We supply small mirror and vehicle-glass workshops that still dress glass edges by hand, slowly and unevenly.
We want a small floor-standing wet edge grinder to sell to them, 60 a year.

1. It takes blanks from 180 mm across up to 450 x 250 mm, 3 mm thick, with corners of 15 mm radius or more. They are flat, or domed upward to a radius of 1,200 mm or more. The holder carries up to 3 kg.
2. It grinds the upper and lower chamfers in one loading, with no more than 30 seconds of grinding.
3. The grinding force can be set from 6 to 20 N and follows any outline without a program for each shape.
4. The chamfer angle can be set by hand, 10 degrees either way.
5. It uses our stocked wheels: up to 60 mm across, 14 mm pilot, M12 left-hand thread, run at up to 12,000 rpm.
6. It stands and ships on one 800 x 1,200 mm pallet. It is no higher than 1,200 mm, so that the foreman sees over it, and weighs no more than 200 kg.
7. Customers have 230 V single phase with 2.0 kW to spare, air at 6 to 8 bar and a 1/2 inch water hose. Waste water leaves by a 32 mm hose into a settling tank 400 mm high.
8. Water and glass grit fly all day. Bearings, drives and electrics must stay dry.
9. With the guard shut, no hand reaches a running wheel (ISO 13857). Opening the guard stops the work. A setter must still be able to run it slowly with the guard open.
10. Parts and labour should stay under 12,000 euros a machine, and special tooling under 5,000 euros in all.
11. The maker is a general machine builder with sawing, laser cutting, folding, welding, turning, milling and assembly. Its regular suppliers do castings, mouldings, extrusions, forgings, gears, rubber, printed parts and all usual coatings.

# The design

## What the glass asks

The largest blank has its corner centres at 210 and 110 mm, so its corners sweep √(210² + 110²) + 15 = 252 mm. The narrowest blank has its edge 90 mm from the middle. A wheel must cover everything between. Domed to 1,200 mm, the largest corner falls 1,200 − √(1,200² − 252²) = 27 mm.

Two wheels pressing with 20 N near opposite corners try to twist the glass with 2 x 20 x 0.21 = 8.4 N m. The roughest load on a head is someone leaning on it; I take 200 N.

## Move the glass or the tool

| Layout | At the brief's limits | Result |
|---|---|---|
| Turning chuck, two swing arms | One pivot per head; the wheels work at the same time | Chosen |
| Fixed glass, jointed powered arms | A post 388 mm from the middle must reach 388 + 252 = 640 mm; two servo axes per head and a path for each shape | Too dear, and needs programs |
| Turning chuck, two linear slides | A 100 mm carriage outside the 252 mm sweep, backing off 252 − 90 = 162 mm, twice: 1,028 mm | Little pallet left for controls; slides stand in grit |

Each arm carries its spindle 378 mm from its post. At glass height the far wheel's edge swings from 72 to 277 mm from the chuck's axis, the near one's from 78 to 258 mm. The largest corner therefore passes the withdrawn near wheel with 6 mm to spare.

## Press, do not position

A 20 mm air cylinder pushes a lever under each post, and the wheel follows whatever outline comes round. A spring would also follow, but it would keep pressing when power fails. The valve instead withdraws the arm, at 2 bar through a fine flow valve. Two adjustable screws meet urethane buffers at the ends of the swing.

| Axis | Needed | Available |
|---|---|---|
| Swing | 20 N x 0.378 m = 7.6 N m | 157 N at 5 bar x 57 mm, the shortest lever = 8.9 N m |
| Chuck | 6 N m, held there by the controller | 0.64 N m x 50 x 2 = 64 N m; the drive limits it to 12, peak 25, to spare the belt |
| Spindle | Cutting drag at about 29 mm radius | 0.47 N m, or 16 N; at 12,000 rpm that is 590 W |

The arm is a 10 mm aluminium plate on edge, 100 mm deep. It is stiff against leaning: 200 N bend the plate by less than 0.1 mm. It bends and twists sideways by about 0.4 mm at 20 N, which does not matter where force sets the cut.

Leaning gives 200 N x 0.378 m = 76 N m, and the head of about 3.8 kg adds 14. On the 20 mm journal that is 90,000 / 785 = 115 MPa, so the journal is quenched and tempered 420 stainless, which yields at about 500 MPa. Its bearings stand 100 mm apart and see about 900 N each.

## Holding a wet pane by one face

A clamp from above would need a bridge over the glass. Suction leaves the whole edge free. At −80 kPa a 115 mm ring draws 830 N. A rubber pad inside the ring takes part of it and keeps flat glass from bending. With an estimated 480 N on the ring and 350 N on the pad, and friction of 0.2, the grip is 480 x 0.0575 x 0.2 + 350 x 0.035 x 0.2 = 8 N m.

That is less than the 8.4 N m above. So the controller reads the servo's torque and lowers the air pressure at corners to stay under 6 N m. At 7 N m, or with poor vacuum, it stops the chuck and withdraws the arms.

## Two wheels for two chamfers

The far wheel is a cone 34 mm high, which cuts the upper edge and spans the 27 mm fall of domed glass. The near wheel has a ball shoulder of 20 mm radius for the lower edge. Its spindle is set leaning about 19 degrees, and a ball meets the edge at one angle from every side, which a leaning cone would not.

Each arm rolls 25 degrees either way at its root, and each head tilts from −5 to 40 degrees. Screws lock both. A jack screw sets the height.

## Keeping grit below the openings

A cast bed of 700 x 730 x 50 mm would weigh 184 kg by itself. An 8 mm stainless deck weighs 32 kg and sits on a welded tube frame. Folded stainless walls make the tub.

The chuck's housing opens 72 mm above the deck, under a skirt that reaches down to 60 mm. The post housings open at 70 mm, under caps that reach down to 56 mm. Each pillar below the deck has an O-ring round its screw.

## A guard that folds

A rigid hood sliding back 450 mm would make the machine about 1,170 mm long. A pleated cover folds into 141 mm. Its front is an open arch that passes over heads and hoses, so a hinged flap closes it. The cover's inner cheeks stand 4 mm beside the raised flap and reach 381 mm above the deck. At the outer cheeks' 359 mm they would leave a hole of 20 x 15 mm under the flap's edge, and at the far corner a fingertip could touch the slowly swinging jack bracket.

One switch proves both. A bolt on the cover enters a slotted cam on the flap only when the flap is up; with the flap hanging, the cover stops 20 mm short, and the switch is surely off at 15 mm.

Opening the cover withdraws the arms and brakes the motors; two seconds later their torque is cut. In that time a hand at 1.6 m/s covers 3.2 m, so a guard lock must hold the cover shut until both wheels stand still. For setting, a key and a held three-position switch allow 2 rpm at the chuck and 1,000 rpm at the spindles.

## Sixty a year, almost no tooling

| Pieces | Material | Process |
|---|---|---|
| Legs, rails | S235 tube, 40 x 40 x 3 | Sawn, welded, powder-coated |
| Panels, console | DC01, 2 mm | Laser-cut, folded where needed, powder-coated |
| Deck, tub, cover metalwork, flap | 304, 2 to 8 mm | Laser-cut, folded, welded, passivated |
| Posts, post housings, chuck shaft, pillars | 304 | Turned |
| Post journals | 420 | Turned |
| Chuck, its housing, root flanges | 6061 | Turned, milled, anodised |
| Arms, clamp bars, jack brackets | 6061 | Laser-cut or milled, anodised |
| Motor plate, levers | S235, S355 | Laser-cut, drilled, zinc-plated |
| Splash caps, rollers | Acetal | Turned |
| Gaskets, chuck pad | EPDM foam, NBR | Cut from sheet |

The tooling limit decides the splash caps. At 120 a year, a mould would use up much of the 5,000 euros for one simple round part, so they are turned from rod. Aluminium bars are milled, not cast, for the same reason.

Spindles, servo, reducer, belt, valves, bearings and electrics are bought.

## Leads past a moving arm

Air, motor cable and water rise through three sealed bulkheads beside each post and loop to the arm. The motor cable runs in a clip that is slackened when a head is tilted. Vacuum passes through a water trap, a rotary union and the hollow chuck shaft. The drain leaves through the service panel about 460 mm above the floor.

## Building and servicing

1. Weld the frame, drill its rails through the deck and screw the deck down.
2. Fit the chuck cartridge from above and its drive from below; slide the motor plate to tighten the belt.
3. Fit posts, levers and cylinders, then the complete arms.
4. Lower the welded tub over them onto its gasket.
5. Add panels, cover and wired console; set stops, heights and flow valves.

Wheels change with a spanner and a hexagon key. The chuck's ring lifts out with a pick.

## Check against the brief

- **Blank sizes:** met, 78 to 258 mm against 90 to 252, but only if the largest blank is laid on within 6 mm of centre. Nothing on the machine centres it, so a loose gauge goes in the box: a laser-cut 304 strip, pushed under the glass against the chuck's 128 mm rim. Lines at 125 − 64 = 61 mm and 225 − 64 = 161 mm show where a long side and an end must lie. When the suction ring grows, the rim grows with it, and both lines must be worked out again.
- **Domed glass:** missed for the largest blank. Its corner sweeps about 250 mm, but 27 mm down the withdrawn near wheel's flank stands at about 243 mm. Smaller ones are to be tested, as they rest on the ring without the pad's support. For the largest, the near post and its end wall must move outward; how far has to be worked out, and the pallet leaves 155 mm.
- **3 kg on the holder:** to be tested.
- **30 seconds:** to be tested. R15 corners should allow about 4 rpm, or 15 seconds a turn.
- **6 to 20 N:** missed at the corners of long blanks, where 6 / (2 x 0.21) leaves 14 N a wheel at most. Elsewhere to be tested: 25 N x 80 mm / 0.378 m = 5.3 N at 0.8 bar, and 24 N at 5 bar, before the cylinder's friction. For 20 N at the corners the suction ring must grow; its size has to be worked out, with the wheels' drag and their room beside the chuck at a 180 mm blank.
- **Chamfer angle:** missed for the upper chamfer, the rest to be tested. The joints turn far enough, but a leaning cone's angle changes with the edge's direction, and the near ball's angle follows its height. With the outer stop set to 8 degrees to clear a fully rolled head, an upright far wheel withdraws only to 246 mm. For the largest blank the stop must go back to 3 degrees, which leaves 277 − 252 = 25 mm. At the ends of a 450 mm side, arctan (210 / 125) = 59 degrees askew, 10 degrees of lean leave 10 x cos 59° = 5. Does the buyer stock cones of other angles, to run upright?
- **Stocked wheels, 12,000 rpm:** met for the mount: 14 mm pilot, M12 left-hand thread, 12,000 rpm and room for 60 mm across. Does the buyer stock the 60 mm cone and the ball-shouldered wheel?
- **Pallet and height:** met as drawn, 724 x 1,045 mm on 800 x 1,200 with the flap hanging, and 1,080 mm high against 1,200. Whether the longer tub and the folded steel sections fit in the 155 and 76 mm left has to be worked out.
- **200 kg:** about 170 kg estimated, without the steel sections and the longer tub; to be weighed with them.
- **2.0 kW:** the shafts take 1.4 kW; total draw to be measured. If losses bring it over 2.0, the inverters' current limits must come down.
- **Air, water and drain:** met; the regulator takes 10 bar and the cylinders need 5 of the 6, the water valve has a 1/2 inch tail, and the drain's 32 mm end, about 460 mm up, clears the 400 mm tank.
- **Dry bearings and electrics:** to be tested.
- **Guard:** the remaining gaps are small and, by estimate, over 280 mm from the wheels; to be measured. Against deliberate force it is missed: fabric pleats and the frame's near end can be pushed aside. The lock must hold the frame at both ends, since it bends and a free end would slide back. Telescoping steel sections must replace the pleats; their folded length has to be worked out.
- **Guard stop and slow setting:** the stop is missed, as it comes too late without the cover lock; where the lock's two bolts sit and how they are wired has to be worked out. Slow setting is provided, to be tested.
- **Cost and tooling:** not costed; prices and hours have to be added up before release, with the lock and steel sections. Air cylinders in place of servo axes, bought drives and parts without moulds or patterns keep cost and tooling down.

## Open points

The model that follows has none of these changes yet.

- **Holding up release:** cover lock, steel sections, near post's position, ring size, pallet fit, costing, answers on wheels and cones.
- **Can follow:** loading gauge, to be drawn once the ring's size is known.

design.py (build123d, millimetres) builds the pieces and their assembly, and ends with product, the parts list, where each made piece names the folder of its shop programs. Its other words: bodies: what moves as one, the first standing still; joins: how the copies of a body hold; joints: a tree, each at 0 in the pose drawn; stops: copies that meet at the end of a range; loops: pins that close a linkage; couples: gears, screws, belts and cables; cables: drawn only; order: each copy with the way it comes from, and how far; show: about six seconds of the product at work; slings: cloth or cord fast to two bodies; bends: pressed aside as the other moves; yearly: how many are made in a year; spec: the ratings, loads, sizes and flows of such a product; drives: what moves each axis; tools: tool points with their payload. Part 1 of 5:

FILE: design.py
"""Wet glass edge grinder: a suction chuck in a stainless tub, two swing arms with a spindle each, a pleated cover and a console."""

import math
from functools import cache

from build123d import *


# ---------------------------------------------------------------- sizes
# Heights in the tub, post and chuck sections count from the deck's upper face.
DECK = 600  # over the floor
SHEET, SHEET_R = 2, 2  # tub, panels and console; inside bend radius of the stainless pieces
EDGE_BREAK = 0.4  # the cut edges of panels, console and cover are brushed round on both faces
CLEAR = {4: 4.5, 5: 5.5, 6: 6.6, 8: 9}  # clearance holes
PITCH = {4: 0.7, 5: 0.8, 6: 1, 8: 1.25, 12: 1.75}
G18, G14 = (9.73, 0.907), (13.16, 1.337)  # pipe threads G1/8 and G1/4: diameter, pitch
G18_DRILL, G14_DRILL = 8.8, 11.8
LEAD_IN = 0.5
SHAFT_PRESS, RING_PLAY = 0.01, 0.01  # bearing seats: k5 on the shafts, H7 in the bores, where the outer rings slide in
SEAT_RELIEF = 0.4  # off a shaft's diameter between its two seats
CLINCH_HOLE, LOCK_WASHER_T = {4: 5.4, 5: 6.4}, 0.6  # self-clinching nuts; serrated washer DIN 6798

# Tub and deck
TUB_X, TUB_Y, TUB_H = 700, 730, 315
RIM, LIP, STRIP = 30, 12, 23  # the rim, its lip and the bottom flange are all folded inward
MITRE_GAP, RELIEF = 0.2, 1
GASKET_T, GASKET_FREE, GASKET_STOP = 2, 3, 12  # closed-cell foam, squeezed down to the stop rings that sit in it round the screws
WALL_H = TUB_H - GASKET_T
WALL_LINE = [(RIM, WALL_H - LIP), (RIM, WALL_H), (0, WALL_H), (0, 0), (STRIP, 0)]
DECK_T = 8
SCREW_INSET = 13
SIDE_SCREWS = [148 * k for k in range(-2, 3)]
END_SCREWS = [170 * k - 255 for k in range(4)]
STRIP_SCREWS = [-325, *END_SCREWS, 325]
SIDE_FIXINGS, END_FIXINGS = (-222, 222), (-170, 170)  # the deck's own screws, under the gasket, and the floor sheet's
TUB_SCREWS, DECK_SCREWS = [
    [(s * (TUB_X / 2 - SCREW_INSET), y) for s in (-1, 1) for y in side] + [(x, s * (TUB_Y / 2 - SCREW_INSET)) for s in (-1, 1) for x in end]
    for side, end in ((SIDE_SCREWS, STRIP_SCREWS), (SIDE_FIXINGS, END_FIXINGS))
]
DRAIN_AT, DRAIN_D = (251, 267), 32
DRAIN_DROP, DRAIN_R, DRAIN_BEND, DRAIN_RUN, DRAIN_TAIL = 58, 64, 85, 52, 42  # it falls out through the service panel to a tail for a 32 mm hose
DRAIN_Z, DRAIN_HOLE = 464, 40  # in that panel, high enough for a settling tank

# Frame and panels
TUBE, TUBE_WALL, TUBE_R = 40, 3, 4
FRAME_X, FRAME_Y = TUB_X - 2 * SHEET, TUB_Y - 2 * SHEET
FRAME_TOP, FRAME_LOW, LEG_LOW, FOOT_T = DECK - DECK_T, 80, 60, 8
FOOT_H = 28
RAIL_LEVELS = (FRAME_LOW + TUBE / 2, FRAME_TOP - TUBE / 2)
RAIL_OFFSET = TUBE / 2 + SHEET - SCREW_INSET  # the deck's screws from a rail's middle
PANEL_SCREWS = SIDE_SCREWS[::2]
FLOOR_NOTCH = 46  # for the feet
CABLE_HOLES, CABLE_Z = (-110, 25, 200), 160
# The ways through the seals of the three M32 glands between console and stand: across, up, cable
GLAND_WAYS = {
    "Servo": [(-6, -3, 6), (6, -3, 6), (0, 8, 3)],
    "Spindle": [(-5, 0, 6), (5, 0, 6)],
    "Signal": [(8, 0, 4), (-4, 7, 4), (4, 7, 4), (0, 0, 4), (-8, 0, 4), (-4, -7, 4), (4, -7, 4)],
}
GLAND_HOLE, GLAND_SEAL_D, GLAND_SEAL_Z, GLAND_SEAL_L = {12: 12.2, 32: 32.4}, 26, 14, 10

# Chuck
CHUCK_X = -12  # ahead of the tub's middle, clear of the folded cover
CHUCK_D, CHUCK_TOP, CHUCK_PLATE = 128, 110, 14
SKIRT_D, SKIRT_BORE, SKIRT_LOW = 84, 74, 60
RING_D, RING_CORD, RING_DEPTH = 115, 5, 4  # O-ring 110 x 5 of 50 Shore A, which the vacuum presses flush with the pad
RING_MOUTH, RING_FLANK = 4.4, 60  # its groove is a dovetail, whose lips close over the cord
DROP_HOLE = 9  # the dovetail cutter goes in here, and so does a pick to change the ring
PAD_D, PAD_T, PAD_PLAY, PAD_PROUD = 104, 2, 0.4, 0.3  # a rubber pad bears and grips the glass, and keeps it off the metal
CHANNEL_W, CHANNEL_DEPTH = 3, 3.5  # two channels under the pad lead the vacuum out to the ring
CHUCK_SINK_D, CHUCK_SINK = 14, 8.5
# Chuck shaft and housing
CHUCK_BEARING = (25, 52, 15, 33.6)  # 6205: bore, outside, width, over the inner ring
CHUCK_SEATS = (0, 47)  # undersides of the two bearings
CHUCK_SHOULDER = CHUCK_SEATS[1] + CHUCK_BEARING[2]
NOSE_D, NOSE_LOW, NOSE_TOP, NOSE_PLAY = 20, 76, 95.5, 0.03
NOSE_FLAT, NOSE_FLAT_Z, NOSE_FLAT_L = 9, 82, 8
NOSE_STEP_D, NOSE_GLAND, SOCKET_FLOOR = 14, 1.6, NOSE_TOP + 0.5  # an O-ring 14 x 2 lies on a step at the nose's end
SET_SINK_D, SET_SINK = 7, 18
SEAL_D, SEAL_OD, SEAL_W, SEAL_Z = 30, 47, 7, 64.5
TAIL_D, TAIL_TOP, TAIL_LOW = 20, -28, -58
TAIL_KEY, TAIL_KEY_DEPTH, KEY_L, KEY_Z = 6, 3.5, 20, -41  # DIN 6885
SHAFT_BORE_SPLIT = 28  # where the two drillings meet
HOUSING_D, HOUSING_TOP, HOUSING_LAND = 68, 72, 44
HOUSING_FLANGE_D, HOUSING_FLANGE_T, HOUSING_PCD = 108, 10, 90
SHAFT_CLIP = {20: (1.2, 19, 1.3, 2.6, 4), 25: (1.2, 23.9, 1.3, 3, 4.4)}  # DIN 471: thickness, groove, slot, back, lug
BORE_CLIP = {42: (1.75, 44.5, 1.85, 4.1, 5.9), 52: (2, 55, 2.15, 4.7, 6.7)}  # DIN 472
# Chuck drive
BELT_PITCH, BELT_W, BELT_TEETH, BELT_CENTRES = 5, 15, 90, 109.9  # HTD 5M
SMALL_TEETH, LARGE_TEETH, PULLEY_L, PULLEY_HUB = 30, 60, 28, 8
REDUCER_RATIO, MOTOR_SQUARE, MOTOR_PILOT, MOTOR_PCD, MOTOR_SHAFT = 50, 60, 50, 70, 14  # 60 mm servo flange
REDUCER_L, SERVO_L = 88, 105
PILLAR_D, PILLAR_L, PILLAR_TAP = 20, 57.6, 14
PILLAR_RING, PILLAR_GLAND = (11, 1.5), 1.15  # an O-ring in each pillar's top seals the screw's hole against the deck
DRIVE_PILLARS = [(-78, 128), (-78, -128), (75, 0)]  # from the chuck's axis
MOTOR_PLATE_T, MOTOR_PLATE_EDGE, BELT_TAKE_UP = 6, 16, 10
UNION_HOLE, UNION_PIN, EARTH_SCREW = 30, (0, 26), (-50, -75)
FORK_W, FORK_T, FORK_SLOT, FORK_DROP = 14, 4, 6, 6  # the rotary union hangs on the shaft alone; its fork lies loose round a pin, so far under the plate

# Posts
POST_AT = (-248, 298)  # from the chuck's axis; the second post stands opposite
POST_D, POST_TOP, POST_LOW = 25, 321, -65.5
POST_BEARING = (20, 42, 12, 27)  # 6004
POST_SEATS = (-46, 54)
POST_SHOULDER = POST_SEATS[1] + POST_BEARING[2]
POST_FLAT, POST_FLAT_L = 11, 8  # the jack bracket's set screw bears here and clocks the arm
POST_LEAD, POST_LEAD_ANGLE, POST_LEAD_R = 3, 15, 2  # the splash cap's O-ring goes on over the top: lead-in to ISO 3601-2, its edge rounded
POST_HEEL_L = 2  # the same lead-in below, so short that the end still bears on the bearing's inner ring
POST_FLAT_RAMP = 30  # the flat runs out at this angle both ways, so that the ring slides across it
LEVER_BORE, LEVER_PLAY, HUB_PIN_L, HUB_PIN_ANGLE = 17, 0.04, 35, 45  # a spring pin through hub and journal carries the torque
# The journal is bonded and pinned in the post, as the two are longer than the lathe
SPIGOT_D, SPIGOT_L, SPIGOT_PLAY = 20, 45, 0.05
CROSS_PIN_D, CROSS_PIN_L, CROSS_PIN_Z = 5, 24, 76  # under the splash cap
FOOT_D, FOOT_TOP, FOOT_LOW, FOOT_LAND = 48, 70, -52, 34
FOOT_COLLAR_D, FOOT_COLLAR_H = 50, 4
FLANGE_D, FLANGE_T, FLANGE_PCD, FLANGE_FLAT, FLANGE_EDGE = 92, 5.5, 72, 43, 2
CAP_D, CAP_LOW, CAP_TOP, CAP_BORE, CAP_ROOF, CAP_EDGE = 65, 56, 84, 52, 72, 1.5
CAP_SCREW_Z, CAP_GROOVE_D, CAP_GROOVE_Z, CAP_GROOVE_W = 76.5, 27.4, 80.5, 2  # O-ring 25 x 1.5
# Lever, stops and cylinder
LEVER_T, LEVER_TOP, LEVER_R, LEVER_ANGLE, LEVER_HUB, LEVER_EYE = 12, -54, 80, -58, 18, 12
SWING_OUT = -3  # withdrawn: degrees from the wall
# The lever's finger meets each buffer with the head of a stop screw: the outer is set from 0 to -12 degrees, the inner from -25 to -38.
# Pillar from the post, usual swing, side on which the finger lies, room from the pillar's axis to it, length of the screw
SWING_STOPS = [((58, -12), SWING_OUT, -1, 19, 25), ((58, -96), -34, 1, 24, 40)]
STOP_PIN_D, STOP_PIN_L, BUFFER_D, FINGER_W, STOP_HEAD = 10, 16, 16, 14, 4
ANCHOR = (325, -133)  # the cylinder's pivot from the post
ROD_Z = -DECK_T - PILLAR_L - 8
CYLINDER_STROKE, CYLINDER_PIVOT, CYLINDER_SHUT = 100, 171, 240  # ISO 6432, 20 x 100; pivot to rod eye when drawn in
BULKHEADS = [(-3, -110), (-3, -150), (-3, -190)]  # air, motor cable, water; from the post
BULKHEAD_THREADS = [(12, 1), (12, 1.5), (14, 1)]
BULKHEAD_SEALS, BULKHEAD_SEAL_T = {12: (18, 12.7), 14: (22, 14.7)}, 1.5  # bonded seals under their flanges: outside, bore

# Arms: x runs from the post along the arm, y toward the wall, z up from the roll axis
ARM_Z = 235
BAR_T, BAR_W, BAR_TAIL, BAR_END, BAR_WIDE, BAR_FLARE, BAR_R = 16, 36, -34, 66, 58, (30, 52), 5
BAR_RELIEF = 12  # the tail's corner on the wall's side clears the shut cover
BAR_BORE, BAR_SLIT, PINCH_X, JACK_X, BAR_TAP = 25.03, 2, -24, 34, 16
BRACKET_LOW, JACK_SINK_D, JACK_HOLE, JACK_L = POST_TOP - BAR_T, 14, 8.2, 60
DISC_D, BACK_T, ROOT_T, PILOT_D, PILOT_H, PILOT_PLAY = 126, 4, 8, 30, 3.8, 0.3
ROOT_SCREW = (22, 51.5)  # four, about the roll axis
ROLL = 25  # each way
SEAT_L, SEAT_DEPTH, SEAT_PLAY = 102, 2, 0.1  # the arm's groove in the root flange
TONGUE_T, TONGUE_L = 9, 3  # the arm's root is milled on both sides and on its end, which bears on the groove's floor
ARM_T, ARM_H, ARM_KNEE = 10, 100, 207
TIP_T, TIP_X = 7, -32  # the tip is milled thinner on the wall's side, from so far behind the pivot
ARM_ROOT = BAR_END + BACK_T + ROOT_T - SEAT_DEPTH
ARM_SCREWS, ARM_TAP = (-40, -22, 22, 40), 16
PIVOT, PIVOT_D, PIVOT_PLAY = (311, -32), 12, 0.2
ARM_TIP = [(26, -18), (32, -8), (32, 6), (27, 42)]  # from the pivot
LOCK_R, LOCK_SLOT, HEAD_RANGE = 31, 9, (-5, 40)
UPRIGHT_AT, UPRIGHT_D = (22, 11), 5  # from the pivot: a rod through this hole in ears and arm finds the head's upright setting
# A disc spring, 1.6 high when free, lies flat under the pivot's nut. With the nuts eased a quarter turn to tilt the head, its 500 N keep the ring tight
PIVOT_SPRING = (25, 12.2, 0.7)
BLOCK_SCREWS = [(162, -8), (162, -25)]
BLOCK_AT, BLOCK_L, BLOCK_H, BLOCK_T, BLOCK_TAP = (155, -34), 40, 42, 20, 12
BLOCK_IN, BLOCK_OUT = 20, 20  # inlet along the top, outlet up the end
# A P-clip on the block's back carries the motor cable; it is slackened, and the cable drawn through from its loop, when the head is tilted
CLIP_AT, CLIP_ANGLE, CLIP_TAP = (32, 6.5), 70, 10
CLIP_D, CLIP_W, CLIP_T, CLIP_SCREW, CLIP_LEGS = 6, 10, 1.2, 11, 2.6
# Heads: from the pivot
SPINDLE_X, SPINDLE_D = 67, 65
STRAP_T, STRAP_R, STRAP_FLAT, STRAP_LOW, STRAP_TOP = 2, 2, 3.2, -41, 43
# With the ring snug on the spindle, a shim of 0.3 to 1 is chosen that leaves the screws 0.4 to draw: 185 MPa in the strap, which springs back
EAR_SHIM, SHIM_END, EAR_DRAW = 0.6, 29, 0.4
EAR_GAP = TIP_T + EAR_SHIM + EAR_DRAW
EAR_END, EAR_LOW, EAR_R, EAR_NOTCH = -22, -20, 16, 25  # the notch under the ears in degrees of the ring
SPINDLE_NOSE, SPINDLE_CASE, SPINDLE_CAP, SPINDLE_TOP = -75, -59, 81, 108
GLAND_Z, GLAND_L, GLAND_WASHER = 94, 31, 1.5
CABLE_D, INSERT_D, INSERT_Z, INSERT_L = 6, 12, 8, 9  # behind the conduit the gland's rubber insert seals and grips the motor cable
WHEEL_D, WHEEL_TOP, WHEEL_BAND, WHEEL_CONE, WHEEL_TIP = 60, -83, 6, 34, 14
BALL_R, BALL_Z, BALL_NECK, FLANK_ANGLE, FLANK_D = 20, -106, 22, 15, 56  # the near wheel
ARBOR, ARBOR_L, ARBOR_PILOT, ARBOR_PILOT_L = 12, 11, 14, 5  # a wheel is centred on a pilot and screws onto M12 left-hand
ARBOR_FLATS, WHEEL_KEY = 17, 6  # to change it: a spanner on the shaft, a hexagon key in the wheel
CONDUIT_D, CONDUIT_R, CONDUIT_BEND, CONDUIT_RIBS = 11, 60, 60, 16
CONDUIT_TURN = {"far": -35, "near": -5}
# At the glass's height the far wheel swings between 72 and 277 from the chuck's axis, the near one between 78 and 258.
# As set and standing: swing from the wall, its inner stop, lift, roll, head angle, height of the spindle in its strap
POSE = {"far": (-20, -35, 0, 0, 0, 0), "near": (-13.5, -33, 5, -9, 17, 10)}

# Coolant hoses, 1/4 inch ball and socket, in the arm's coordinates
SEGMENT_L, SEGMENT_D, SEGMENT_BALL, SEGMENT_BORE = 14.5, 16, 12, 6
HOSE_WAYS = {
    "far": [(240, 16, -14), (280, 20, 2), (314, 24, 30), (331, 27, 62), (347, 27, 92), (374, 22, 109), (400, -4, 108), (410, -42, 96), (399, -66, 73), (392, -76, 46), (390, -75, 20), (386, -60, -25)],
    # The near hose is bent in a little where it passes the rim and the conduit
    "near": [(242, 18, 0), (267, 21, 16), (293, 23, 54), (299, 16, 84), (333, -3, 108), (354, -21, 103), (373, -31, 102), (394, -41, 94), (410, -55, 76), (414, -69, 51), (398, -64, 0)],
}
HOSE_SEGMENTS = {"far": 27, "near": 23}
# The purge tube, from its inline valve to the spindle's cap
THROTTLE_AT = {"far": ((227, 0, 92), (35, -8, 0)), "near": ((268, -39, 72), (9, 0, 0))}
PURGE_WAYS = {"far": [(286, 0, 107), (329, 0, 122), (364, 0, 124)], "near": [(324, -36, 74), (356, -29, 82), (388, -15, 100), (413, -4, 107)]}
# Two ties hold air tube and water hose together: place, run of the hoses, side of the water hose; from the foot, and on the arm
LOOP_TIE = ((-12, -105, 267), (3, 5, 8), (-5, 0, 2))
ARM_TIES = {"far": ((117, -9, 93), (10, 3, 0), (0, 0, 1)), "near": ((118, -36, 80), (10, 2, 0), (0, 0, 1))}

# Cover: its front is an open arch, which passes over the heads and their hoses
COVER_X, COVER_TOP, COVER_BAR, COVER_T = 184, 415, 34, 3
CHEEK_GAP = RIM + 2
COVER_Y = TUB_Y / 2 + 1 + COVER_T  # half its width
BACK_X, BACK_FOOT_X, BACK_FOOT_Y = 325, 337, (-300, -100, 100, 300)
COVER_BACK_LINE = [(BACK_X, COVER_TOP), (BACK_X, TUB_H), (TUB_X / 2, TUB_H)]
COVER_SCREWS = [(y, COVER_TOP - COVER_BAR / 2) for y in (-350, -210, -70, 70, 210, 350)]
COVER_SLOT = 7  # under their heads these screws pass slots, which take up the scatter of the bellows' threads
PLEATS, PLEAT_DEPTH, BELLOWS_END = 16, 24, 6
CHEEK_L, CHEEK_TOP, CHEEK_LOW, CHEEK_R = 54, 359, 294, 14
ROLLER_D, ROLLER_W, ROLLER_BORE, ROLLER_X = 40, 30, 10.2, -30
ROLLER_AT = (ROLLER_X, TUB_H + ROLLER_D / 2)
KEEPER_D, KEEPER_T, KEEPER_NECK, KEEPER_NECK_L = 20, 8, 7, 4
KEEPERS, KEEPER_Z = (-46, -18), TUB_H - LIP - 1 - KEEPER_NECK / 2  # two a side: their necks run under the lip, their heads behind it
COVER_SHUT = RIM - TUB_X / 2 - COVER_X + CHEEK_L
# Outside the far wall two ball bushes on a rod keep the cover from tipping and skewing; the rod gives where the rim is uneven
GUIDE_D, GUIDE_L, GUIDE_Z, GUIDE_T, GUIDE_TAP = 12, 680, 268, 6, 14
BUSH_AT, BUSH_L, BUSH_W, BUSH_AXIS, BUSH_WING, BUSH_TOP, BUSH_SCREWS = (-52, 132), 36, 42, 15, 24, 28, (26, 30.5)  # housed linear ball bush 12
GUIDE_OUT = 1 + GUIDE_T + BUSH_AXIS  # the rod from the wall
GUIDE_CHEEK_H, GUIDE_LUG, GUIDE_LUG_SLOT = 46, 28, 4
# A coded magnet on that cheek stands over a safety switch when the cover is shut
SENSOR, SENSOR_SCREWS, SENSOR_EDGE, SENSOR_SEAT, SENSOR_GAP = (36, 26, 13), (-11, 11), 7, 11, 3
MAGNET_AT = (90, 251)
SWITCH_AT = (COVER_X + COVER_SHUT + MAGNET_AT[0], MAGNET_AT[1] - 2 * (SENSOR[1] - SENSOR_EDGE) - SENSOR_GAP)
# A flap closes the shut cover's arch and keeps hands from the wheels (ISO 13857). For loading it hangs outside the front wall; swung over, it stands on the rim
HINGE_T, HINGE_PIN, HINGE_LEAF = 1.5, 3, 40  # continuous hinge; its pin lies level with the rim
HINGE_R = HINGE_PIN / 2 + HINGE_T
HINGE_X = -TUB_X / 2 - HINGE_R
KNUCKLES, KNUCKLE_L, KNUCKLE_GAP, HINGE_PLAY = 25, 25, 0.3, 0.1
HINGE_L = KNUCKLES * KNUCKLE_L
FLAP_SLOPE, FLAP_HEEL, FLAP_SHOULDER = 37, 18, 31  # when up; from the pin to the heel that it stands on, and to where it narrows
FLAP_GAP, FLAP_LAP = 4, 22  # it clears cheeks and frame, and its lip reaches in under the frame
FLAP_Y, FLAP_UP = TUB_Y / 2 + 1, 270 - FLAP_SLOPE  # half its width; its swing
FLAP_BUFFER_D, FLAP_BUFFERS, FLAP_BUFFER_Z = 16, (-250, 250), 225  # it hangs against these
# A bolt on the guide cheek enters the slot of a cam on the flap only when that is up; else the cover stops 20 short of its switch
CAM_R, CAM_TAIL_W, BOLT_H, BOLT_DROP, BOLT_PAST, BOLT_PLAY = 16, 10, 6, 6, 2, 1  # the middle of the bolt's round tip comes so far under and past the pin
BOLT_AT = (HINGE_X - BOLT_PAST - COVER_X - COVER_SHUT, TUB_H - BOLT_DROP)

# Console, in the machine's coordinates
CONSOLE_GAP, CONSOLE_W, CONSOLE_R = 10, 242, 6
CONSOLE_Y = -TUB_Y / 2 - CONSOLE_GAP
CONSOLE_TOP, CONSOLE_KNEE, CONSOLE_SLOPE = 1080, -69, 58
CONSOLE_FRONT, CONSOLE_BACK = -207, 320
CONSOLE_BROW = CONSOLE_TOP - (CONSOLE_KNEE - CONSOLE_FRONT) * math.tan(math.radians(CONSOLE_SLOPE))
SCREEN_DOWN, SCREEN_SIZE, SCREEN_CUT, SCREEN_SCREWS = 93, (208, 153), (182, 127), (194, 139)  # 7 inch panel
BEZEL_T, WINDOW = 5, (154, 86)
BUTTON_DOWN, BUTTONS, BUTTON_HOLE = 215, (-78, -26, 26, 78), 22.3
# Inside and back of the console
ISOLATOR_AT, ENABLING_AT, INLET_Z = (0, 760), (-70, 815), 230
FAN_Z, VENT_Z, FAN, FAN_SCREWS, FAN_HOLE = 400, 960, 80, 71.5, 74  # the fan blows in through one filter, and the air leaves by another
FILTER, FILTER_H, FILTER_WALL = 100, 11, 2
CONSOLE_BOLTS = [(x, z) for x in END_SCREWS[1::2] for z in RAIL_LEVELS]
OPENING_AT, OPENING, DOOR_LAP = (57, 480), (456, 680), 22
DOOR_SCREWS = [(OPENING_AT[0] + (i / 3 - 0.5) * (OPENING[0] + DOOR_LAP), OPENING_AT[1] + (k / 4 - 0.5) * (OPENING[1] + DOOR_LAP)) for i in range(4) for k in range(5) if i in (0, 3) or k in (0, 4)]
PLATE_AT, PLATE, PLATE_GAP = (57, 500), (420, 600), 10
PLATE_SCREWS = [(PLATE_AT[0] + i * (PLATE[0] / 2 - 15), PLATE_AT[1] + k * (PLATE[1] / 2 - 15)) for i in (-1, 1) for k in (-1, 1)]
CONSOLE_EARTH, DOOR_EARTH = (-40, 150), (-120, 175)
DIN_Z, DIN_L = 660, 400  # top-hat rail EN 60715, 35 x 7.5
DIN_SCREWS = [(PLATE_AT[0] + k * 185, DIN_Z) for k in (-1, 0, 1)]
# name: x on the rail, width, height, depth, terminals above, terminals below (x, depth)
MODULES = {
    "Breaker": (-124, 36, 85, 75, [(0, 45)], [(0, 45)]),
    "Mains filter": (-80, 45, 90, 75, [(0, 50), (0, 25)], [(0, 45), (14, 45)]),
    "Stop relay": (-42, 22.5, 99, 110, [(0, 70), (0, 85), (0, 100)], [(0, 85)]),
    "Contactor": (-5, 45, 78, 90, [(-10, 50), (12, 70)], [(-14, 35), (0, 55), (14, 70)]),
    "Power supply": (50, 40, 90, 100, [(0, 25)], [(0, 60), (0, 85), (-12, 85)]),
    "Safety relay": (100, 45, 99, 110, [(0, 70), (0, 92), (14, 102)], [(0, 60), (0, 35), (-14, 92), (18, 50), (18, 72)]),
    "Controller": (190, 130, 90, 100, [(-50, 80), (-25, 60), (0, 45), (50, 60)], [(-50, 85), (-45, 35), (-25, 80), (2, 35), (6, 50), (10, 65), (14, 50), (18, 35)]),
}
DRIVE_Z = 400
DRIVES = {
    "Servo drive": ([-110], 45, 160, 135, [(0, 35), (0, 110), (0, 92)], [(-6, 70), (6, 100), (14, 40)]),
    "Inverter": ([-20, 70], 72, 142, 125, [(0, 55), (-20, 110), (20, 110), (-16, 92), (16, 92)], [(0, 100), (-24, 40)]),
}
DRIVE_SCREWS = [(x, DRIVE_Z + k * (h / 2 + 8)) for xs, _, h, *_ in DRIVES.values() for x in xs for k in (-1, 1)]
EARTH_BAR_AT, EARTH_BAR_SCREWS = (-60, 250), (-32, 32)
# Service panel: name: place, screws
SERVICES = {"Filter regulator": ((60, 450), (-15, 15)), "Valve terminal": ((0, 280), (-90, 90)), "Vacuum ejector": ((150, 280), (-12, 12)), "Water trap": ((165, 432), (-15, 15)), "Water valve": ((-210, 280), (-25, 25))}
KNOBS, KNOB_HOLE, PASS_HOLE = (-45, 45), 30, 16
ARM_VALVES, PURGE_VALVES = (-82, 82), (-11, 11)
TRAP_W, TRAP_PORTS, TRAP_BOWL = 54, (-18, 18), (50, 100)  # it hangs outside, where its bowl is seen
SWITCH_GLAND = (SWITCH_AT[0], 430)
TERMINAL_PORTS, PORT_DEPTH, SERVICE_H = [24 * k - 84 for k in range(8)], 15, 70

# The glass being ground
GLASS, GLASS_R, GLASS_TURN, GLASS_OFF = (360, 295, 3), 15, -36, 20.5

UP, DOWN = (Align.CENTER, Align.CENTER, Align.MIN), (Align.CENTER, Align.CENTER, Align.MAX)


# ---------------------------------------------------------------- features that many pieces have
def polar(r, angle):
    return r * math.cos(math.radians(angle)), r * math.sin(math.radians(angle))


def turned_by(point, angle):
    c, s = polar(1, angle)
    return point[0] * c - point[1] * s, point[0] * s + point[1] * c


def ring_of(pcd, start=0, count=4):
    return [polar(pcd / 2, start + k * 360 / count) for k in range(count)]


def facing(point, out):
    """A place on a face: its z points out of the work."""
    return Plane(origin=point, z_dir=out).location


def hole(d, depth):
    Cylinder(d / 2, depth, align=DOWN, mode=Mode.SUBTRACT)


def tapped(d, depth):
    """A blind metric thread, drilled three pitches deeper."""
    hole(d, depth)
    hole(round(d - PITCH[d], 1), depth + 3 * PITCH[d])


def sink_diameter(d):
    """For an ISO 10642 head, which lies 0.1 under the face."""
    return round(2.24 * d + 0.2, 2)


def countersink(d):
    r = sink_diameter(d) / 2
    Cone(0, r, r, align=DOWN, mode=Mode.SUBTRACT)


def half_section(profile):
    """The sketch to revolve about z; the profile is (diameter, z)."""
    with BuildSketch(Plane.XZ) as sketch:
        with BuildLine():
            Polyline(*[(d / 2, z) for d, z in profile], close=True)
        make_face()
    return sketch.sketch


def folded(plane, outside, radius):
    """The section of a bent sheet whose outer face runs anticlockwise through the points."""
    with BuildSketch(plane) as sketch:
        with BuildLine():
            FilletPolyline(*outside, radius=radius + SHEET)
            offset(amount=SHEET, side=Side.LEFT)
        make_face()
    return sketch.sketch


def hexagon(across, z=0):
    with BuildSketch(Plane.XY.offset(z)) as sketch:
        RegularPolygon(across / 2, 6, major_radius=False)
    return sketch.sketch


def on_deck(side, point):
    """A point given from a post, in the deck's coordinates."""
    way = 1 if side == "far" else -1
    return CHUCK_X + way * (POST_AT[0] + point[0]), way * (POST_AT[1] + point[1])


DRIVE_SUNK = [(CHUCK_X + x, y) for x, y in DRIVE_PILLARS]
DECK_SUNK = {6: DRIVE_SUNK + [on_deck(side, ANCHOR) for side in POSE] + DECK_SCREWS, 8: [on_deck(side, pillar) for side in POSE for pillar, *_ in SWING_STOPS]}
DECK_TAPPED = [(CHUCK_X + x, y) for x, y in ring_of(HOUSING_PCD, 45)] + [on_deck(side, p) for side in POSE for p in ring_of(FLANGE_PCD)] + TUB_SCREWS
DECK_PORTS = [(on_deck(side, p), *thread) for side in POSE for p, thread in zip(BULKHEADS, BULKHEAD_THREADS)]


# ---------------------------------------------------------------- frame, deck and tub
def square_tube(length):
    with BuildPart() as tube:
        with BuildSketch(Plane.YZ):
            RectangleRounded(TUBE, TUBE, TUBE_R)
            RectangleRounded(TUBE - 2 * TUBE_WALL, TUBE - 2 * TUBE_WALL, TUBE_R - TUBE_WALL, mode=Mode.SUBTRACT)
        extrude(amount=length / 2, both=True)
    return tube.part


def rail(length, top_screws, side_screws):
    """Its outer face is -y."""
    with BuildPart() as bar:
        add(square_tube(length))
        with Locations(*[(x, -RAIL_OFFSET, TUBE / 2) for x in top_screws], *[facing((x, -TUBE / 2, 0), (0, -1, 0)) for x in side_screws]):
            hole(6, TUBE_WALL + 1)
    return bar.part


@cache
def make_leg():
    return square_tube(FRAME_TOP - LEG_LOW)


@cache
def make_side_rail():
    return rail(FRAME_Y - 2 * TUBE, SIDE_FIXINGS, PANEL_SCREWS)


@cache
def make_end_rail():
    return rail(FRAME_X - 2 * TUBE, END_FIXINGS, END_SCREWS)


@cache
def make_foot_plate():
    with BuildPart() as plate:
        with BuildSketch():
            RectangleRounded(TUBE, TUBE, TUBE_R)
            Circle(12 / 2, mode=Mode.SUBTRACT)  # M12 for the levelling foot
        extrude(amount=FOOT_T)
    return plate.part


def panel(width, screws, holes=()):
    """Its y is the height over the floor."""
    with BuildPart() as sheet:
        with BuildSketch():
            with Locations((0, (FRAME_LOW + FRAME_TOP) / 2)):
                RectangleRounded(width, FRAME_TOP - FRAME_LOW, 2)
            with Locations(*[(x, z) for x in screws for z in RAIL_LEVELS]):
                Circle(CLEAR[6] / 2, mode=Mode.SUBTRACT)
            for at, d in holes:
                with Locations(at):
                    Circle(d / 2, mode=Mode.SUBTRACT)
        extrude(amount=SHEET)
    return sheet.part


@cache
def make_side_panel():
    return panel(FRAME_Y, PANEL_SCREWS)


@cache
def make_cable_panel():
    return panel(FRAME_X, END_SCREWS, [((x, CABLE_Z), GLAND_HOLE[32] + 2) for x in CABLE_HOLES])


@cache
def make_service_panel():
    holes = [((x + dx, z), CLEAR[4]) for (x, z), screws in SERVICES.values() for dx in screws]
    holes += [((SERVICES["Valve terminal"][0][0] + dx, SERVICES["Valve terminal"][0][1]), KNOB_HOLE) for dx in KNOBS]
    holes += [(SERVICES[name][0], PASS_HOLE) for name in ("Filter regulator", "Water valve")]
    holes += [((SERVICES["Water trap"][0][0], SERVICES["Water trap"][0][1] + dz), PASS_HOLE) for dz in TRAP_PORTS]
    holes += [((DRAIN_AT[0], DRAIN_Z), DRAIN_HOLE), (SWITCH_GLAND, GLAND_HOLE[12])]
    return panel(FRAME_X, END_SCREWS, holes)


@cache
def make_floor_sheet():
    with BuildPart() as sheet:
        with BuildSketch() as flat:
            Rectangle(FRAME_X, FRAME_Y - 2 * FLOOR_NOTCH)
            Rectangle(FRAME_X - 2 * FLOOR_NOTCH, FRAME_Y)
            fillet(flat.vertices(), 2)
            with Locations(*DECK_SCREWS):
                Circle(CLEAR[6] / 2, mode=Mode.SUBTRACT)
        extrude(amount=SHEET)
    return sheet.part


@cache
def make_deck():
    with BuildPart() as deck:
        with BuildSketch():
            RectangleRounded(TUB_X, TUB_Y, 2)
            with Locations((CHUCK_X, 0)):
                Circle(HOUSING_D / 2 + 0.15, mode=Mode.SUBTRACT)
            with Locations(*[on_deck(side, (0, 0)) for side in POSE]):
                Circle(FOOT_D / 2 + 0.15, mode=Mode.SUBTRACT)
            with Locations(DRAIN_AT):
                Circle(DRAIN_D / 2 - SHEET, mode=Mode.SUBTRACT)
            with Locations(*DECK_TAPPED):
                Circle(6 / 2, mode=Mode.SUBTRACT)
            for at, d, _ in DECK_PORTS:
                with Locations(at):
                    Circle(d / 2, mode=Mode.SUBTRACT)
        extrude(amount=DECK_T)
        for d, places in DECK_SUNK.items():
            with Locations(*[(x, y, DECK_T) for x, y in places]):
                hole(CLEAR[d], DECK_T)
                countersink(d)
    return deck.part


DRAIN_BENT = Pos(0, DRAIN_R, -DRAIN_DROP) * Rot(DRAIN_BEND, 0, 0) * Pos(0, -DRAIN_R, 0)  # the pipe runs on along its -z
DRAIN_END = DRAIN_BENT * Pos(0, 0, -DRAIN_RUN)


@cache
def make_drain_spigot():
    with BuildPart() as spigot:
        with BuildLine():
            drop = Line((0, 0, 0), (0, 0, -DRAIN_DROP))
            TangentArc(drop @ 1, DRAIN_BENT.position, tangent=drop % 1)
            Line(DRAIN_BENT.position, DRAIN_END.position)
        with BuildSketch():
            Circle(DRAIN_D / 2)
            Circle(DRAIN_D / 2 - SHEET, mode=Mode.SUBTRACT)
        sweep()
    return spigot.part


def gasket(outside, inside, screws):
    """A frame of foam between two rounded rectangles (width, height, radius); its holes grip the stop rings."""
    with BuildPart() as foam:
        with BuildSketch():
            RectangleRounded(*outside)
            RectangleRounded(*inside, mode=Mode.SUBTRACT)
            with Locations(*screws):
                Circle(GASKET_STOP / 2 - 0.2, mode=Mode.SUBTRACT)
        extrude(amount=GASKET_FREE)
    return foam.part


@cache
def make_tub_gasket():
    return gasket((TUB_X, TUB_Y, 2), (TUB_X - 2 * STRIP, TUB_Y - 2 * STRIP, 2), TUB_SCREWS)


def tub_wall(length, web, screws, rim_screws=()):
    """Along x, the outer face on y = 0. Flange and rim are mitred; the web runs on to the corner."""
    half, zone = length / 2 - MITRE_GAP, SHEET + SHEET_R
    with BuildPart() as wall:
        extrude(folded(Plane.YZ, WALL_LINE, SHEET_R), amount=web / 2, both=True)
        for s in (-1, 1):
            with BuildSketch():
                corners = [(half - zone, SHEET), (half - zone, zone), (half - RIM + zone, RIM - zone), (half - RIM, RIM - zone), (half - RIM, RIM + 1), (length, RIM + 1), (length, SHEET)]
                with BuildLine():
                    Polyline(*[(s * x, y) for x, y in corners], close=True)
                make_face()
            extrude(amount=WALL_H, dir=(0, 0, 1), mode=Mode.SUBTRACT)
            with Locations((s * (half - zone + 5), 0, 0), (s * (half - zone + 5), 0, WALL_H)):
                Box(10, 2 * zone, 2 * (zone + RELIEF), mode=Mode.SUBTRACT)
        with Locations(*[(x, SCREW_INSET, SHEET) for x in screws]):
            hole(CLEAR[6], SHEET)
        for x in rim_screws:
            with Locations((x, TUB_X / 2 - BACK_FOOT_X, WALL_H)):
                hole(CLINCH_HOLE[5], SHEET)
    return wall.part


@cache
def make_front_wall():
    return tub_wall(TUB_Y, TUB_Y, SIDE_SCREWS)


@cache
def make_back_wall():
    return tub_wall(TUB_Y, TUB_Y, SIDE_SCREWS, BACK_FOOT_Y)


@cache
def make_end_wall():
    return tub_wall(TUB_X, TUB_X - 2 * SHEET, STRIP_SCREWS)


# ---------------------------------------------------------------- chuck and its drive
C = LEAD_IN
CHUCK_UNDER = [(SKIRT_D - 2 * C, SKIRT_LOW), (SKIRT_D, SKIRT_LOW + C), (SKIRT_D, CHUCK_TOP - CHUCK_PLATE), (CHUCK_D - 2, CHUCK_TOP - CHUCK_PLATE), (CHUCK_D, CHUCK_TOP - CHUCK_PLATE + 1)]
CHUCK_LAND, RING_FLOOR = CHUCK_TOP - PAD_PROUD, CHUCK_TOP - RING_DEPTH
RING_GROOVE = RING_MOUTH + 2 * (CHUCK_LAND - RING_FLOOR) / math.tan(math.radians(RING_FLANK))  # across its floor
RING_DOVETAIL = [(RING_D - RING_GROOVE, RING_FLOOR), (RING_D + RING_GROOVE, RING_FLOOR), (RING_D + RING_MOUTH, CHUCK_LAND), (RING_D - RING_MOUTH, CHUCK_LAND)]
CHUCK_EDGE = [(RING_D + RING_MOUTH + 3, CHUCK_LAND), (CHUCK_D, CHUCK_TOP - 1)]  # falls away, so that domed glass reaches the ring
CHUCK_SOCKET = [(SKIRT_BORE + 2 * C, SKIRT_LOW), (SKIRT_BORE, SKIRT_LOW + C), (SKIRT_BORE, NOSE_LOW), (NOSE_D + 2, NOSE_LOW), (NOSE_D, NOSE_LOW + 2), (NOSE_D, SOCKET_FLOOR), (CLEAR[8], SOCKET_FLOOR)]
CHUCK_FACE = [(PAD_D, CHUCK_LAND), (PAD_D, CHUCK_TOP - PAD_T), (CHUCK_SINK_D, CHUCK_TOP - PAD_T), (CHUCK_SINK_D, CHUCK_TOP - CHUCK_SINK), (CLEAR[8], CHUCK_TOP - CHUCK_SINK)]


@cache
def make_chuck():
    with BuildPart() as chuck:
        revolve(half_section(CHUCK_UNDER + CHUCK_EDGE[::-1] + CHUCK_FACE + CHUCK_SOCKET[::-1]), Axis.Z)
        revolve(half_section(RING_DOVETAIL), Axis.Z, mode=Mode.SUBTRACT)
        with Locations((RING_D / 2, 0, CHUCK_TOP)):
            hole(DROP_HOLE, RING_DEPTH)
        with BuildSketch(Plane.XY.offset(CHUCK_TOP)):
            for angle in (0, 90):
                SlotCenterToCenter(RING_D, CHANNEL_W, rotation=angle)
        extrude(amount=-CHANNEL_DEPTH, mode=Mode.SUBTRACT)
        with Locations(facing((SKIRT_D / 2, 0, NOSE_FLAT_Z), (1, 0, 0))):
            hole(SET_SINK_D, SET_SINK)
            hole(6, SKIRT_D / 2)  # set screw on the shaft's flat
    return chuck.part


@cache
def make_chuck_pad():
    return sleeve(PAD_D - PAD_PLAY, CHUCK_SINK_D, PAD_T)


SHAFT_SEAT, SHAFT_FREE = CHUCK_BEARING[0] + SHAFT_PRESS, CHUCK_BEARING[0] - 0.05  # the bearings slide as far as the circlip's groove
SHAFT_TAIL = [(TAIL_D - 2 * C, TAIL_LOW), (TAIL_D, TAIL_LOW + C), (TAIL_D, TAIL_TOP), (SHAFT_FREE - 2 * C, TAIL_TOP), (SHAFT_FREE, TAIL_TOP + 1.5), (SHAFT_FREE, CHUCK_SEATS[0] - 1)]
SHAFT_LOWER = SHAFT_TAIL + [(SHAFT_SEAT, CHUCK_SEATS[0]), (SHAFT_SEAT, CHUCK_SHOULDER), (SEAL_D - 2, CHUCK_SHOULDER), (SEAL_D, CHUCK_SHOULDER + 2.5), (SEAL_D, NOSE_LOW - 2)]
NOSE_STEP = SOCKET_FLOOR - NOSE_GLAND
SHAFT_NOSE = [(NOSE_STEP_D - 0.6, NOSE_TOP), (NOSE_STEP_D, NOSE_TOP - 0.3), (NOSE_STEP_D, NOSE_STEP), (NOSE_D - NOSE_PLAY - 2 * C, NOSE_STEP), (NOSE_D - NOSE_PLAY, NOSE_STEP - C), (NOSE_D - NOSE_PLAY, NOSE_LOW), (SEAL_D - 2, NOSE_LOW), (SEAL_D, NOSE_LOW - 2)]
SHAFT_TAP, UNION_TAP = 18, 9


def groove(d, outside, z, width):
    """A circlip or O-ring groove from z upward, between two diameters."""
    revolve(half_section([(d, z), (outside, z), (outside, z + width), (d, z + width)]), Axis.Z, mode=Mode.SUBTRACT)


def seat_relief(bearing, seats):
    """The cut between a shaft's two bearing seats; its ramps run out above them."""
    low, high, seat = seats[0] + bearing[2], seats[1], bearing[0] + SHAFT_PRESS
    return [(seat + SEAT_RELIEF, low - 2), (seat - SEAT_RELIEF, low + 2), (seat - SEAT_RELIEF, high - 2), (seat + SEAT_RELIEF, high + 2)]


@cache
def make_chuck_shaft():
    _, clip_d, slot, *_ = SHAFT_CLIP[CHUCK_BEARING[0]]
    with BuildPart() as shaft:
        revolve(half_section([(0, TAIL_LOW)] + SHAFT_LOWER + SHAFT_NOSE[-2::-1] + [(0, NOSE_TOP)]), Axis.Z)
        revolve(half_section(seat_relief(CHUCK_BEARING, CHUCK_SEATS)), Axis.Z, mode=Mode.SUBTRACT)
        groove(clip_d, SEAL_D, CHUCK_SEATS[0] - slot, slot)
        with Locations((0, 0, NOSE_TOP)):
            hole(8, SHAFT_TAP)
            hole(6.8, NOSE_TOP - SHAFT_BORE_SPLIT)
        with Locations(facing((0, 0, TAIL_LOW), (0, 0, -1))):
            hole(G18[0], UNION_TAP)
            hole(G18_DRILL, SHAFT_BORE_SPLIT - TAIL_LOW)
        with Locations((NOSE_FLAT + 5, 0, NOSE_FLAT_Z)):
            Box(10, NOSE_D, NOSE_FLAT_L, mode=Mode.SUBTRACT)
        with BuildSketch(Plane.YZ.offset(TAIL_D / 2 - TAIL_KEY_DEPTH)):
            with Locations((0, KEY_Z)):
                SlotOverall(KEY_L, TAIL_KEY, rotation=90)
        extrude(amount=TAIL_KEY, mode=Mode.SUBTRACT)
    return shaft.part


HOUSING_UNDER = [(HOUSING_D - 2, -DECK_T), (HOUSING_D, 1 - DECK_T), (HOUSING_D, 0), (HOUSING_FLANGE_D - 2 * C, 0), (HOUSING_FLANGE_D, C), (HOUSING_FLANGE_D, HOUSING_FLANGE_T - C)]
HOUSING_OVER = [(HOUSING_D - 2, HOUSING_TOP), (HOUSING_D, HOUSING_TOP - 1), (HOUSING_D, HOUSING_FLANGE_T), (HOUSING_FLANGE_D - 2 * C, HOUSING_FLANGE_T), (HOUSING_FLANGE_D, HOUSING_FLANGE_T - C)]
HOUSING_SEAT = [(CHUCK_BEARING[1] + 2 * C, -DECK_T), (CHUCK_BEARING[1] + RING_PLAY, 1 - DECK_T), (CHUCK_BEARING[1] + RING_PLAY, CHUCK_SHOULDER), (HOUSING_LAND, CHUCK_SHOULDER), (HOUSING_LAND, SEAL_Z)]
HOUSING_MOUTH = [(SEAL_OD + 0.6, HOUSING_TOP), (SEAL_OD, HOUSING_TOP - 0.8), (SEAL_OD, SEAL_Z), (HOUSING_LAND, SEAL_Z)]


@cache
def make_chuck_housing():
    _, clip_d, slot, *_ = BORE_CLIP[CHUCK_BEARING[1]]
    with BuildPart() as housing:
        revolve(half_section(HOUSING_UNDER + HOUSING_OVER[-2::-1] + HOUSING_MOUTH + HOUSING_SEAT[-2::-1]), Axis.Z)
        groove(HOUSING_LAND, clip_d, CHUCK_SEATS[0] - slot, slot)
        with Locations(*[(x, y, HOUSING_FLANGE_T) for x, y in ring_of(HOUSING_PCD, 45)]):
            hole(CLEAR[6], HOUSING_FLANGE_T)
    return housing.part


def spacer_sizes(bearing, seats):
    """Outside, bore and length of the tube between two inner rings."""
    return bearing[0] + 5, bearing[0] + 1, seats[1] - seats[0] - bearing[2]


def sleeve(d, bore, length):
    with BuildPart() as tube:
        with BuildSketch():
            Circle(d / 2)
            Circle(bore / 2, mode=Mode.SUBTRACT)
        extrude(amount=length)
    return tube.part


@cache
def make_chuck_spacer():
    return sleeve(*spacer_sizes(CHUCK_BEARING, CHUCK_SEATS))


PILLAR_GLAND_D = PILLAR_RING[0] + 2 * PILLAR_RING[1]

@cache
def make_pillar():
    with BuildPart() as bar:
        Cylinder(PILLAR_D / 2, PILLAR_L, align=UP)
        chamfer(bar.edges().filter_by(GeomType.CIRCLE), LEAD_IN)
        with Locations((0, 0, PILLAR_L), facing((0, 0, 0), (0, 0, -1))):
            tapped(6, PILLAR_TAP)
        with Locations((0, 0, PILLAR_L)):
            hole(PILLAR_GLAND_D, PILLAR_GLAND)
    return bar.part


STOP_PIN = [(STOP_PIN_D - 2 * C, 0), (STOP_PIN_D, C), (STOP_PIN_D, STOP_PIN_L - 1), (STOP_PIN_D + 2, STOP_PIN_L), (PILLAR_D, STOP_PIN_L)]
STOP_TOP = [(PILLAR_D - 2 * C, PILLAR_L), (PILLAR_D, PILLAR_L - C)]


@cache
def make_stop_pillar():
    """Its pin carries the buffer sleeve."""
    with BuildPart() as bar:
        revolve(half_section([(0, 0)] + STOP_PIN + STOP_TOP[::-1] + [(0, PILLAR_L)]), Axis.Z)
        with Locations((0, 0, PILLAR_L)):
            tapped(8, PILLAR_TAP)
            hole(PILLAR_GLAND_D, PILLAR_GLAND)
    return bar.part


@cache
def make_motor_plate():
    """The chuck's axis is its origin; to tighten the belt it slides, with the drive, under the pillars' screws."""
    reach = BELT_CENTRES + MOTOR_SQUARE / 2 + MOTOR_PLATE_EDGE
    (x0, y0), _, (x1, _) = DRIVE_PILLARS
    e, w = MOTOR_PLATE_EDGE, MOTOR_SQUARE / 2 + MOTOR_PLATE_EDGE
    with BuildPart() as plate:
        with BuildSketch() as flat:
            Polygon((x1 + e, -e), (x1 + e, e), (x0 + e, y0 + e), (x0 - e, y0 + e), (-reach, w), (-reach, -w), (x0 - e, -y0 - e), (x0 + e, -y0 - e), align=None)
            fillet(flat.vertices(), 10)
            SlotCenterToCenter(BELT_TAKE_UP, UNION_HOLE, mode=Mode.SUBTRACT)
            with Locations(*DRIVE_PILLARS):
                SlotCenterToCenter(BELT_TAKE_UP, CLEAR[6], mode=Mode.SUBTRACT)
            with Locations(UNION_PIN):
                Circle(CROSS_PIN_D / 2, mode=Mode.SUBTRACT)
            with Locations(EARTH_SCREW):
                Circle(5 / 2, mode=Mode.SUBTRACT)
            with Locations((-BELT_CENTRES, 0)):
                Circle((MOTOR_PILOT + 0.3) / 2, mode=Mode.SUBTRACT)
                with Locations(*ring_of(MOTOR_PCD, 45)):
                    Circle(CLEAR[5] / 2, mode=Mode.SUBTRACT)
        extrude(amount=MOTOR_PLATE_T)
    return plate.part


# ---------------------------------------------------------------- posts and arms
JOURNAL_D = POST_BEARING[0] + SHAFT_PRESS
LEVER_SEAT = [(LEVER_BORE - 2 * C, POST_LOW), (LEVER_BORE - LEVER_PLAY, POST_LOW + C), (LEVER_BORE - LEVER_PLAY, LEVER_TOP)]
POST_JOURNAL = LEVER_SEAT + [(JOURNAL_D - 2 * C, LEVER_TOP), (JOURNAL_D, LEVER_TOP + 1), (JOURNAL_D, POST_SHOULDER)]
SPIGOT_TOP = POST_SHOULDER + SPIGOT_L
POST_SPIGOT = [(SPIGOT_D - 1, SPIGOT_TOP), (SPIGOT_D - SPIGOT_PLAY, SPIGOT_TOP - 1), (SPIGOT_D - SPIGOT_PLAY, POST_SHOULDER + 1), (JOURNAL_D, POST_SHOULDER)]
POST_TAPER = 2 * math.tan(math.radians(POST_LEAD_ANGLE))
POST_HEAD = [(POST_D - POST_TAPER * POST_LEAD, POST_TOP), (POST_D, POST_TOP - POST_LEAD)]
POST_HEEL = [(POST_D - POST_TAPER * POST_HEEL_L, POST_SHOULDER), (POST_D, POST_SHOULDER + POST_HEEL_L)]
POST_SOCKET = [(SPIGOT_D + 2 * C, POST_SHOULDER), (SPIGOT_D, POST_SHOULDER + C), (SPIGOT_D, SPIGOT_TOP + 1)]
CROSS_HOLE = facing((0, POST_D / 2, CROSS_PIN_Z), (0, 1, 0))
HUB_HOLE = Rot(0, 0, HUB_PIN_ANGLE) * facing((LEVER_HUB, 0, 0), (1, 0, 0))  # from the middle of the lever's hub
HUB_Z, POST_FLAT_Z = LEVER_TOP - LEVER_T / 2, POST_TOP - BAR_T / 2


@cache
def make_post():
    with BuildPart() as post:
        revolve(half_section([(0, POST_SOCKET[-1][1])] + POST_SOCKET[::-1] + POST_HEEL + POST_HEAD[::-1] + [(0, POST_TOP)]), Axis.Z)
        fillet(post.edges().filter_by(GeomType.CIRCLE).group_by(SortBy.RADIUS)[-1], POST_LEAD_R)
        with Locations(CROSS_HOLE):
            hole(CROSS_PIN_D, POST_D)
        with BuildSketch(Plane.YZ):
            run, rise = polar(POST_FLAT_L, POST_FLAT_RAMP)
            half = [(POST_FLAT + rise, POST_FLAT_L / 2 + run), (POST_FLAT, POST_FLAT_L / 2)]
            with Locations((0, POST_FLAT_Z)):
                Polygon(*half, *[(y, -z) for y, z in half[::-1]], align=None)
        extrude(amount=POST_D / 2, both=True, mode=Mode.SUBTRACT)
    return post.part


@cache
def make_post_journal():
    _, clip_d, slot, *_ = SHAFT_CLIP[POST_BEARING[0]]
    with BuildPart() as journal:
        revolve(half_section([(0, POST_LOW)] + POST_JOURNAL + POST_SPIGOT[-2::-1] + [(0, SPIGOT_TOP)]), Axis.Z)
        revolve(half_section(seat_relief(POST_BEARING, POST_SEATS)), Axis.Z, mode=Mode.SUBTRACT)
        groove(clip_d, POST_D, POST_SEATS[0] - slot, slot)
        with Locations(Pos(0, 0, HUB_Z) * HUB_HOLE):
            hole(CROSS_PIN_D, 2 * LEVER_HUB)
        with Locations(CROSS_HOLE):
            hole(CROSS_PIN_D, POST_D)
    return journal.part


FOOT_UNDER = [(FOOT_D - 2 * C, FOOT_LOW), (FOOT_D, FOOT_LOW + C), (FOOT_D, FLANGE_T), (FOOT_COLLAR_D, FLANGE_T)]
FOOT_OVER = [(FOOT_D - 2, FOOT_TOP), (FOOT_D, FOOT_TOP - 1), (FOOT_D, FLANGE_T + FOOT_COLLAR_H), (FOOT_COLLAR_D, FLANGE_T + FOOT_COLLAR_H - 1)]
FOOT_SEAT = [(POST_BEARING[1] + 2 * C, FOOT_LOW), (POST_BEARING[1] + RING_PLAY, FOOT_LOW + 1), (POST_BEARING[1] + RING_PLAY, POST_SHOULDER), (FOOT_LAND, POST_SHOULDER)]


@cache
def make_post_housing():
    _, clip_d, slot, *_ = BORE_CLIP[POST_BEARING[1]]
    with BuildPart() as housing:
        revolve(half_section(FOOT_UNDER + FOOT_OVER[::-1] + [(FOOT_LAND, FOOT_TOP)] + FOOT_SEAT[::-1]), Axis.Z)
        groove(FOOT_LAND, clip_d, POST_SEATS[0] - slot, slot)
    return housing.part


@cache
def make_post_flange():
    with BuildPart() as flange:
        with BuildSketch():
            Circle(FLANGE_D / 2)
            with Locations((0, FLANGE_FLAT + 5)):
                Rectangle(FLANGE_D, 10, mode=Mode.SUBTRACT)  # clears the tub's strip
        extrude(amount=FLANGE_T)
        fillet(flange.edges().group_by(Axis.Z)[-1], FLANGE_EDGE)
        with Locations((0, 0, FLANGE_T)):
            hole(FOOT_D + 0.3, FLANGE_T)
            with Locations(*ring_of(FLANGE_PCD)):
                hole(CLEAR[6], FLANGE_T)
    return flange.part


@cache
def make_post_spacer():
    return sleeve(*spacer_sizes(POST_BEARING, POST_SEATS))


CAP_OUTSIDE = [(CAP_D - 2 * C, CAP_LOW), (CAP_D, CAP_LOW + C), (CAP_D, CAP_TOP - CAP_EDGE), (CAP_D - 2 * CAP_EDGE, CAP_TOP)]
CAP_INSIDE = [(CAP_BORE + 2 * C, CAP_LOW), (CAP_BORE, CAP_LOW + C), (CAP_BORE, CAP_ROOF), (POST_D + 1.1, CAP_ROOF), (POST_D + 0.1, CAP_ROOF + C), (POST_D + 0.1, CAP_TOP)]


@cache
def make_splash_cap():
    with BuildPart() as cap:
        revolve(half_section(CAP_OUTSIDE + CAP_INSIDE[::-1]), Axis.Z)
        groove(POST_D, CAP_GROOVE_D, CAP_GROOVE_Z, CAP_GROOVE_W)
        with Locations(facing((0, CAP_D / 2, CAP_SCREW_Z), (0, 1, 0))):
            hole(5, CAP_D / 2)  # set screw
    return cap.part


LEVER_PIN = polar(LEVER_R, LEVER_ANGLE)


def on_finger(k, out=0, deep=0):
    """A point of the lever by the k-th stop screw: so far outward from it, and so deep under the face on which its nut lies."""
    (x, y), swing, side, room, _ = SWING_STOPS[k]
    return turned_by((math.hypot(x, y) + out, side * (room + deep)), math.degrees(math.atan2(y, x)) - swing)


STOP_SEATS = [facing((*on_finger(k), LEVER_T / 2), Vector(on_finger(k, 0, -1)) - Vector(on_finger(k))) for k in range(2)]


@cache
def make_lever():
    """Its x is the arm's. The short arm takes the cylinder; the cranked finger runs between the two buffers."""
    w = FINGER_W
    with BuildPart() as lever:
        with BuildSketch() as flat:
            Polygon(on_finger(0, -40, w), on_finger(0, 20, w), on_finger(1, -12), on_finger(1, 10), on_finger(1, 10, w), on_finger(1, -16, w), on_finger(0, 14), on_finger(0, -20), (LEVER_HUB / 2, LEVER_HUB / 2), align=None)
            fillet(flat.vertices(), 3)
            Circle(LEVER_HUB)
            with Locations(polar(LEVER_R / 2, LEVER_ANGLE)):
                SlotCenterToCenter(LEVER_R, 2 * LEVER_EYE, rotation=LEVER_ANGLE)
            Circle(LEVER_BORE / 2, mode=Mode.SUBTRACT)
            with Locations(LEVER_PIN):
                Circle(8 / 2, mode=Mode.SUBTRACT)
        extrude(amount=LEVER_T)
        with Locations((0, 0, LEVER_T)):
            Cone(LEVER_BORE / 2, LEVER_BORE / 2 + LEAD_IN, LEAD_IN, align=DOWN, mode=Mode.SUBTRACT)
        with Locations(Pos(0, 0, LEVER_T / 2) * HUB_HOLE):
            hole(CROSS_PIN_D, 2 * LEVER_HUB)
        with Locations(*STOP_SEATS):
            hole(6, w)
    return lever.part


def slit_bar(outline):
    """A bar that the pinch screw draws shut on the post."""
    with BuildPart() as bar:
        extrude(outline, amount=BAR_T)
        with Locations((0, 0, BAR_T)):
            hole(BAR_BORE, BAR_T)
            Cone(BAR_BORE / 2, BAR_BORE / 2 + LEAD_IN, LEAD_IN, align=DOWN, mode=Mode.SUBTRACT)
        Cone(BAR_BORE / 2 + LEAD_IN, BAR_BORE / 2, LEAD_IN, align=UP, mode=Mode.SUBTRACT)
        Box(-BAR_TAIL, BAR_SLIT, BAR_T, align=(Align.MAX, Align.CENTER, Align.MIN), mode=Mode.SUBTRACT)
        with Locations(facing((PINCH_X, -BAR_W / 2, BAR_T / 2), (0, -1, 0))):
            hole(CLEAR[6], BAR_W / 2)
            hole(6, BAR_W)
    return bar.part


def round_tail(outline):
    for side, r in ((0, BAR_R), (-1, BAR_RELIEF)):
        fillet(outline.vertices().group_by(Axis.X)[0].sort_by(Axis.Y)[side], r)


@cache
def clamp_outline():
    half = [(BAR_TAIL, BAR_W / 2), (BAR_FLARE[0], BAR_W / 2), (BAR_FLARE[1], BAR_WIDE / 2), (BAR_END, BAR_WIDE / 2)]
    with BuildSketch() as outline:
        Polygon(*[(x, -y) for x, y in half], *half[::-1], align=None)
        round_tail(outline)
        fillet(outline.vertices().filter_by_position(Axis.X, *BAR_FLARE), 12)
    return outline.sketch
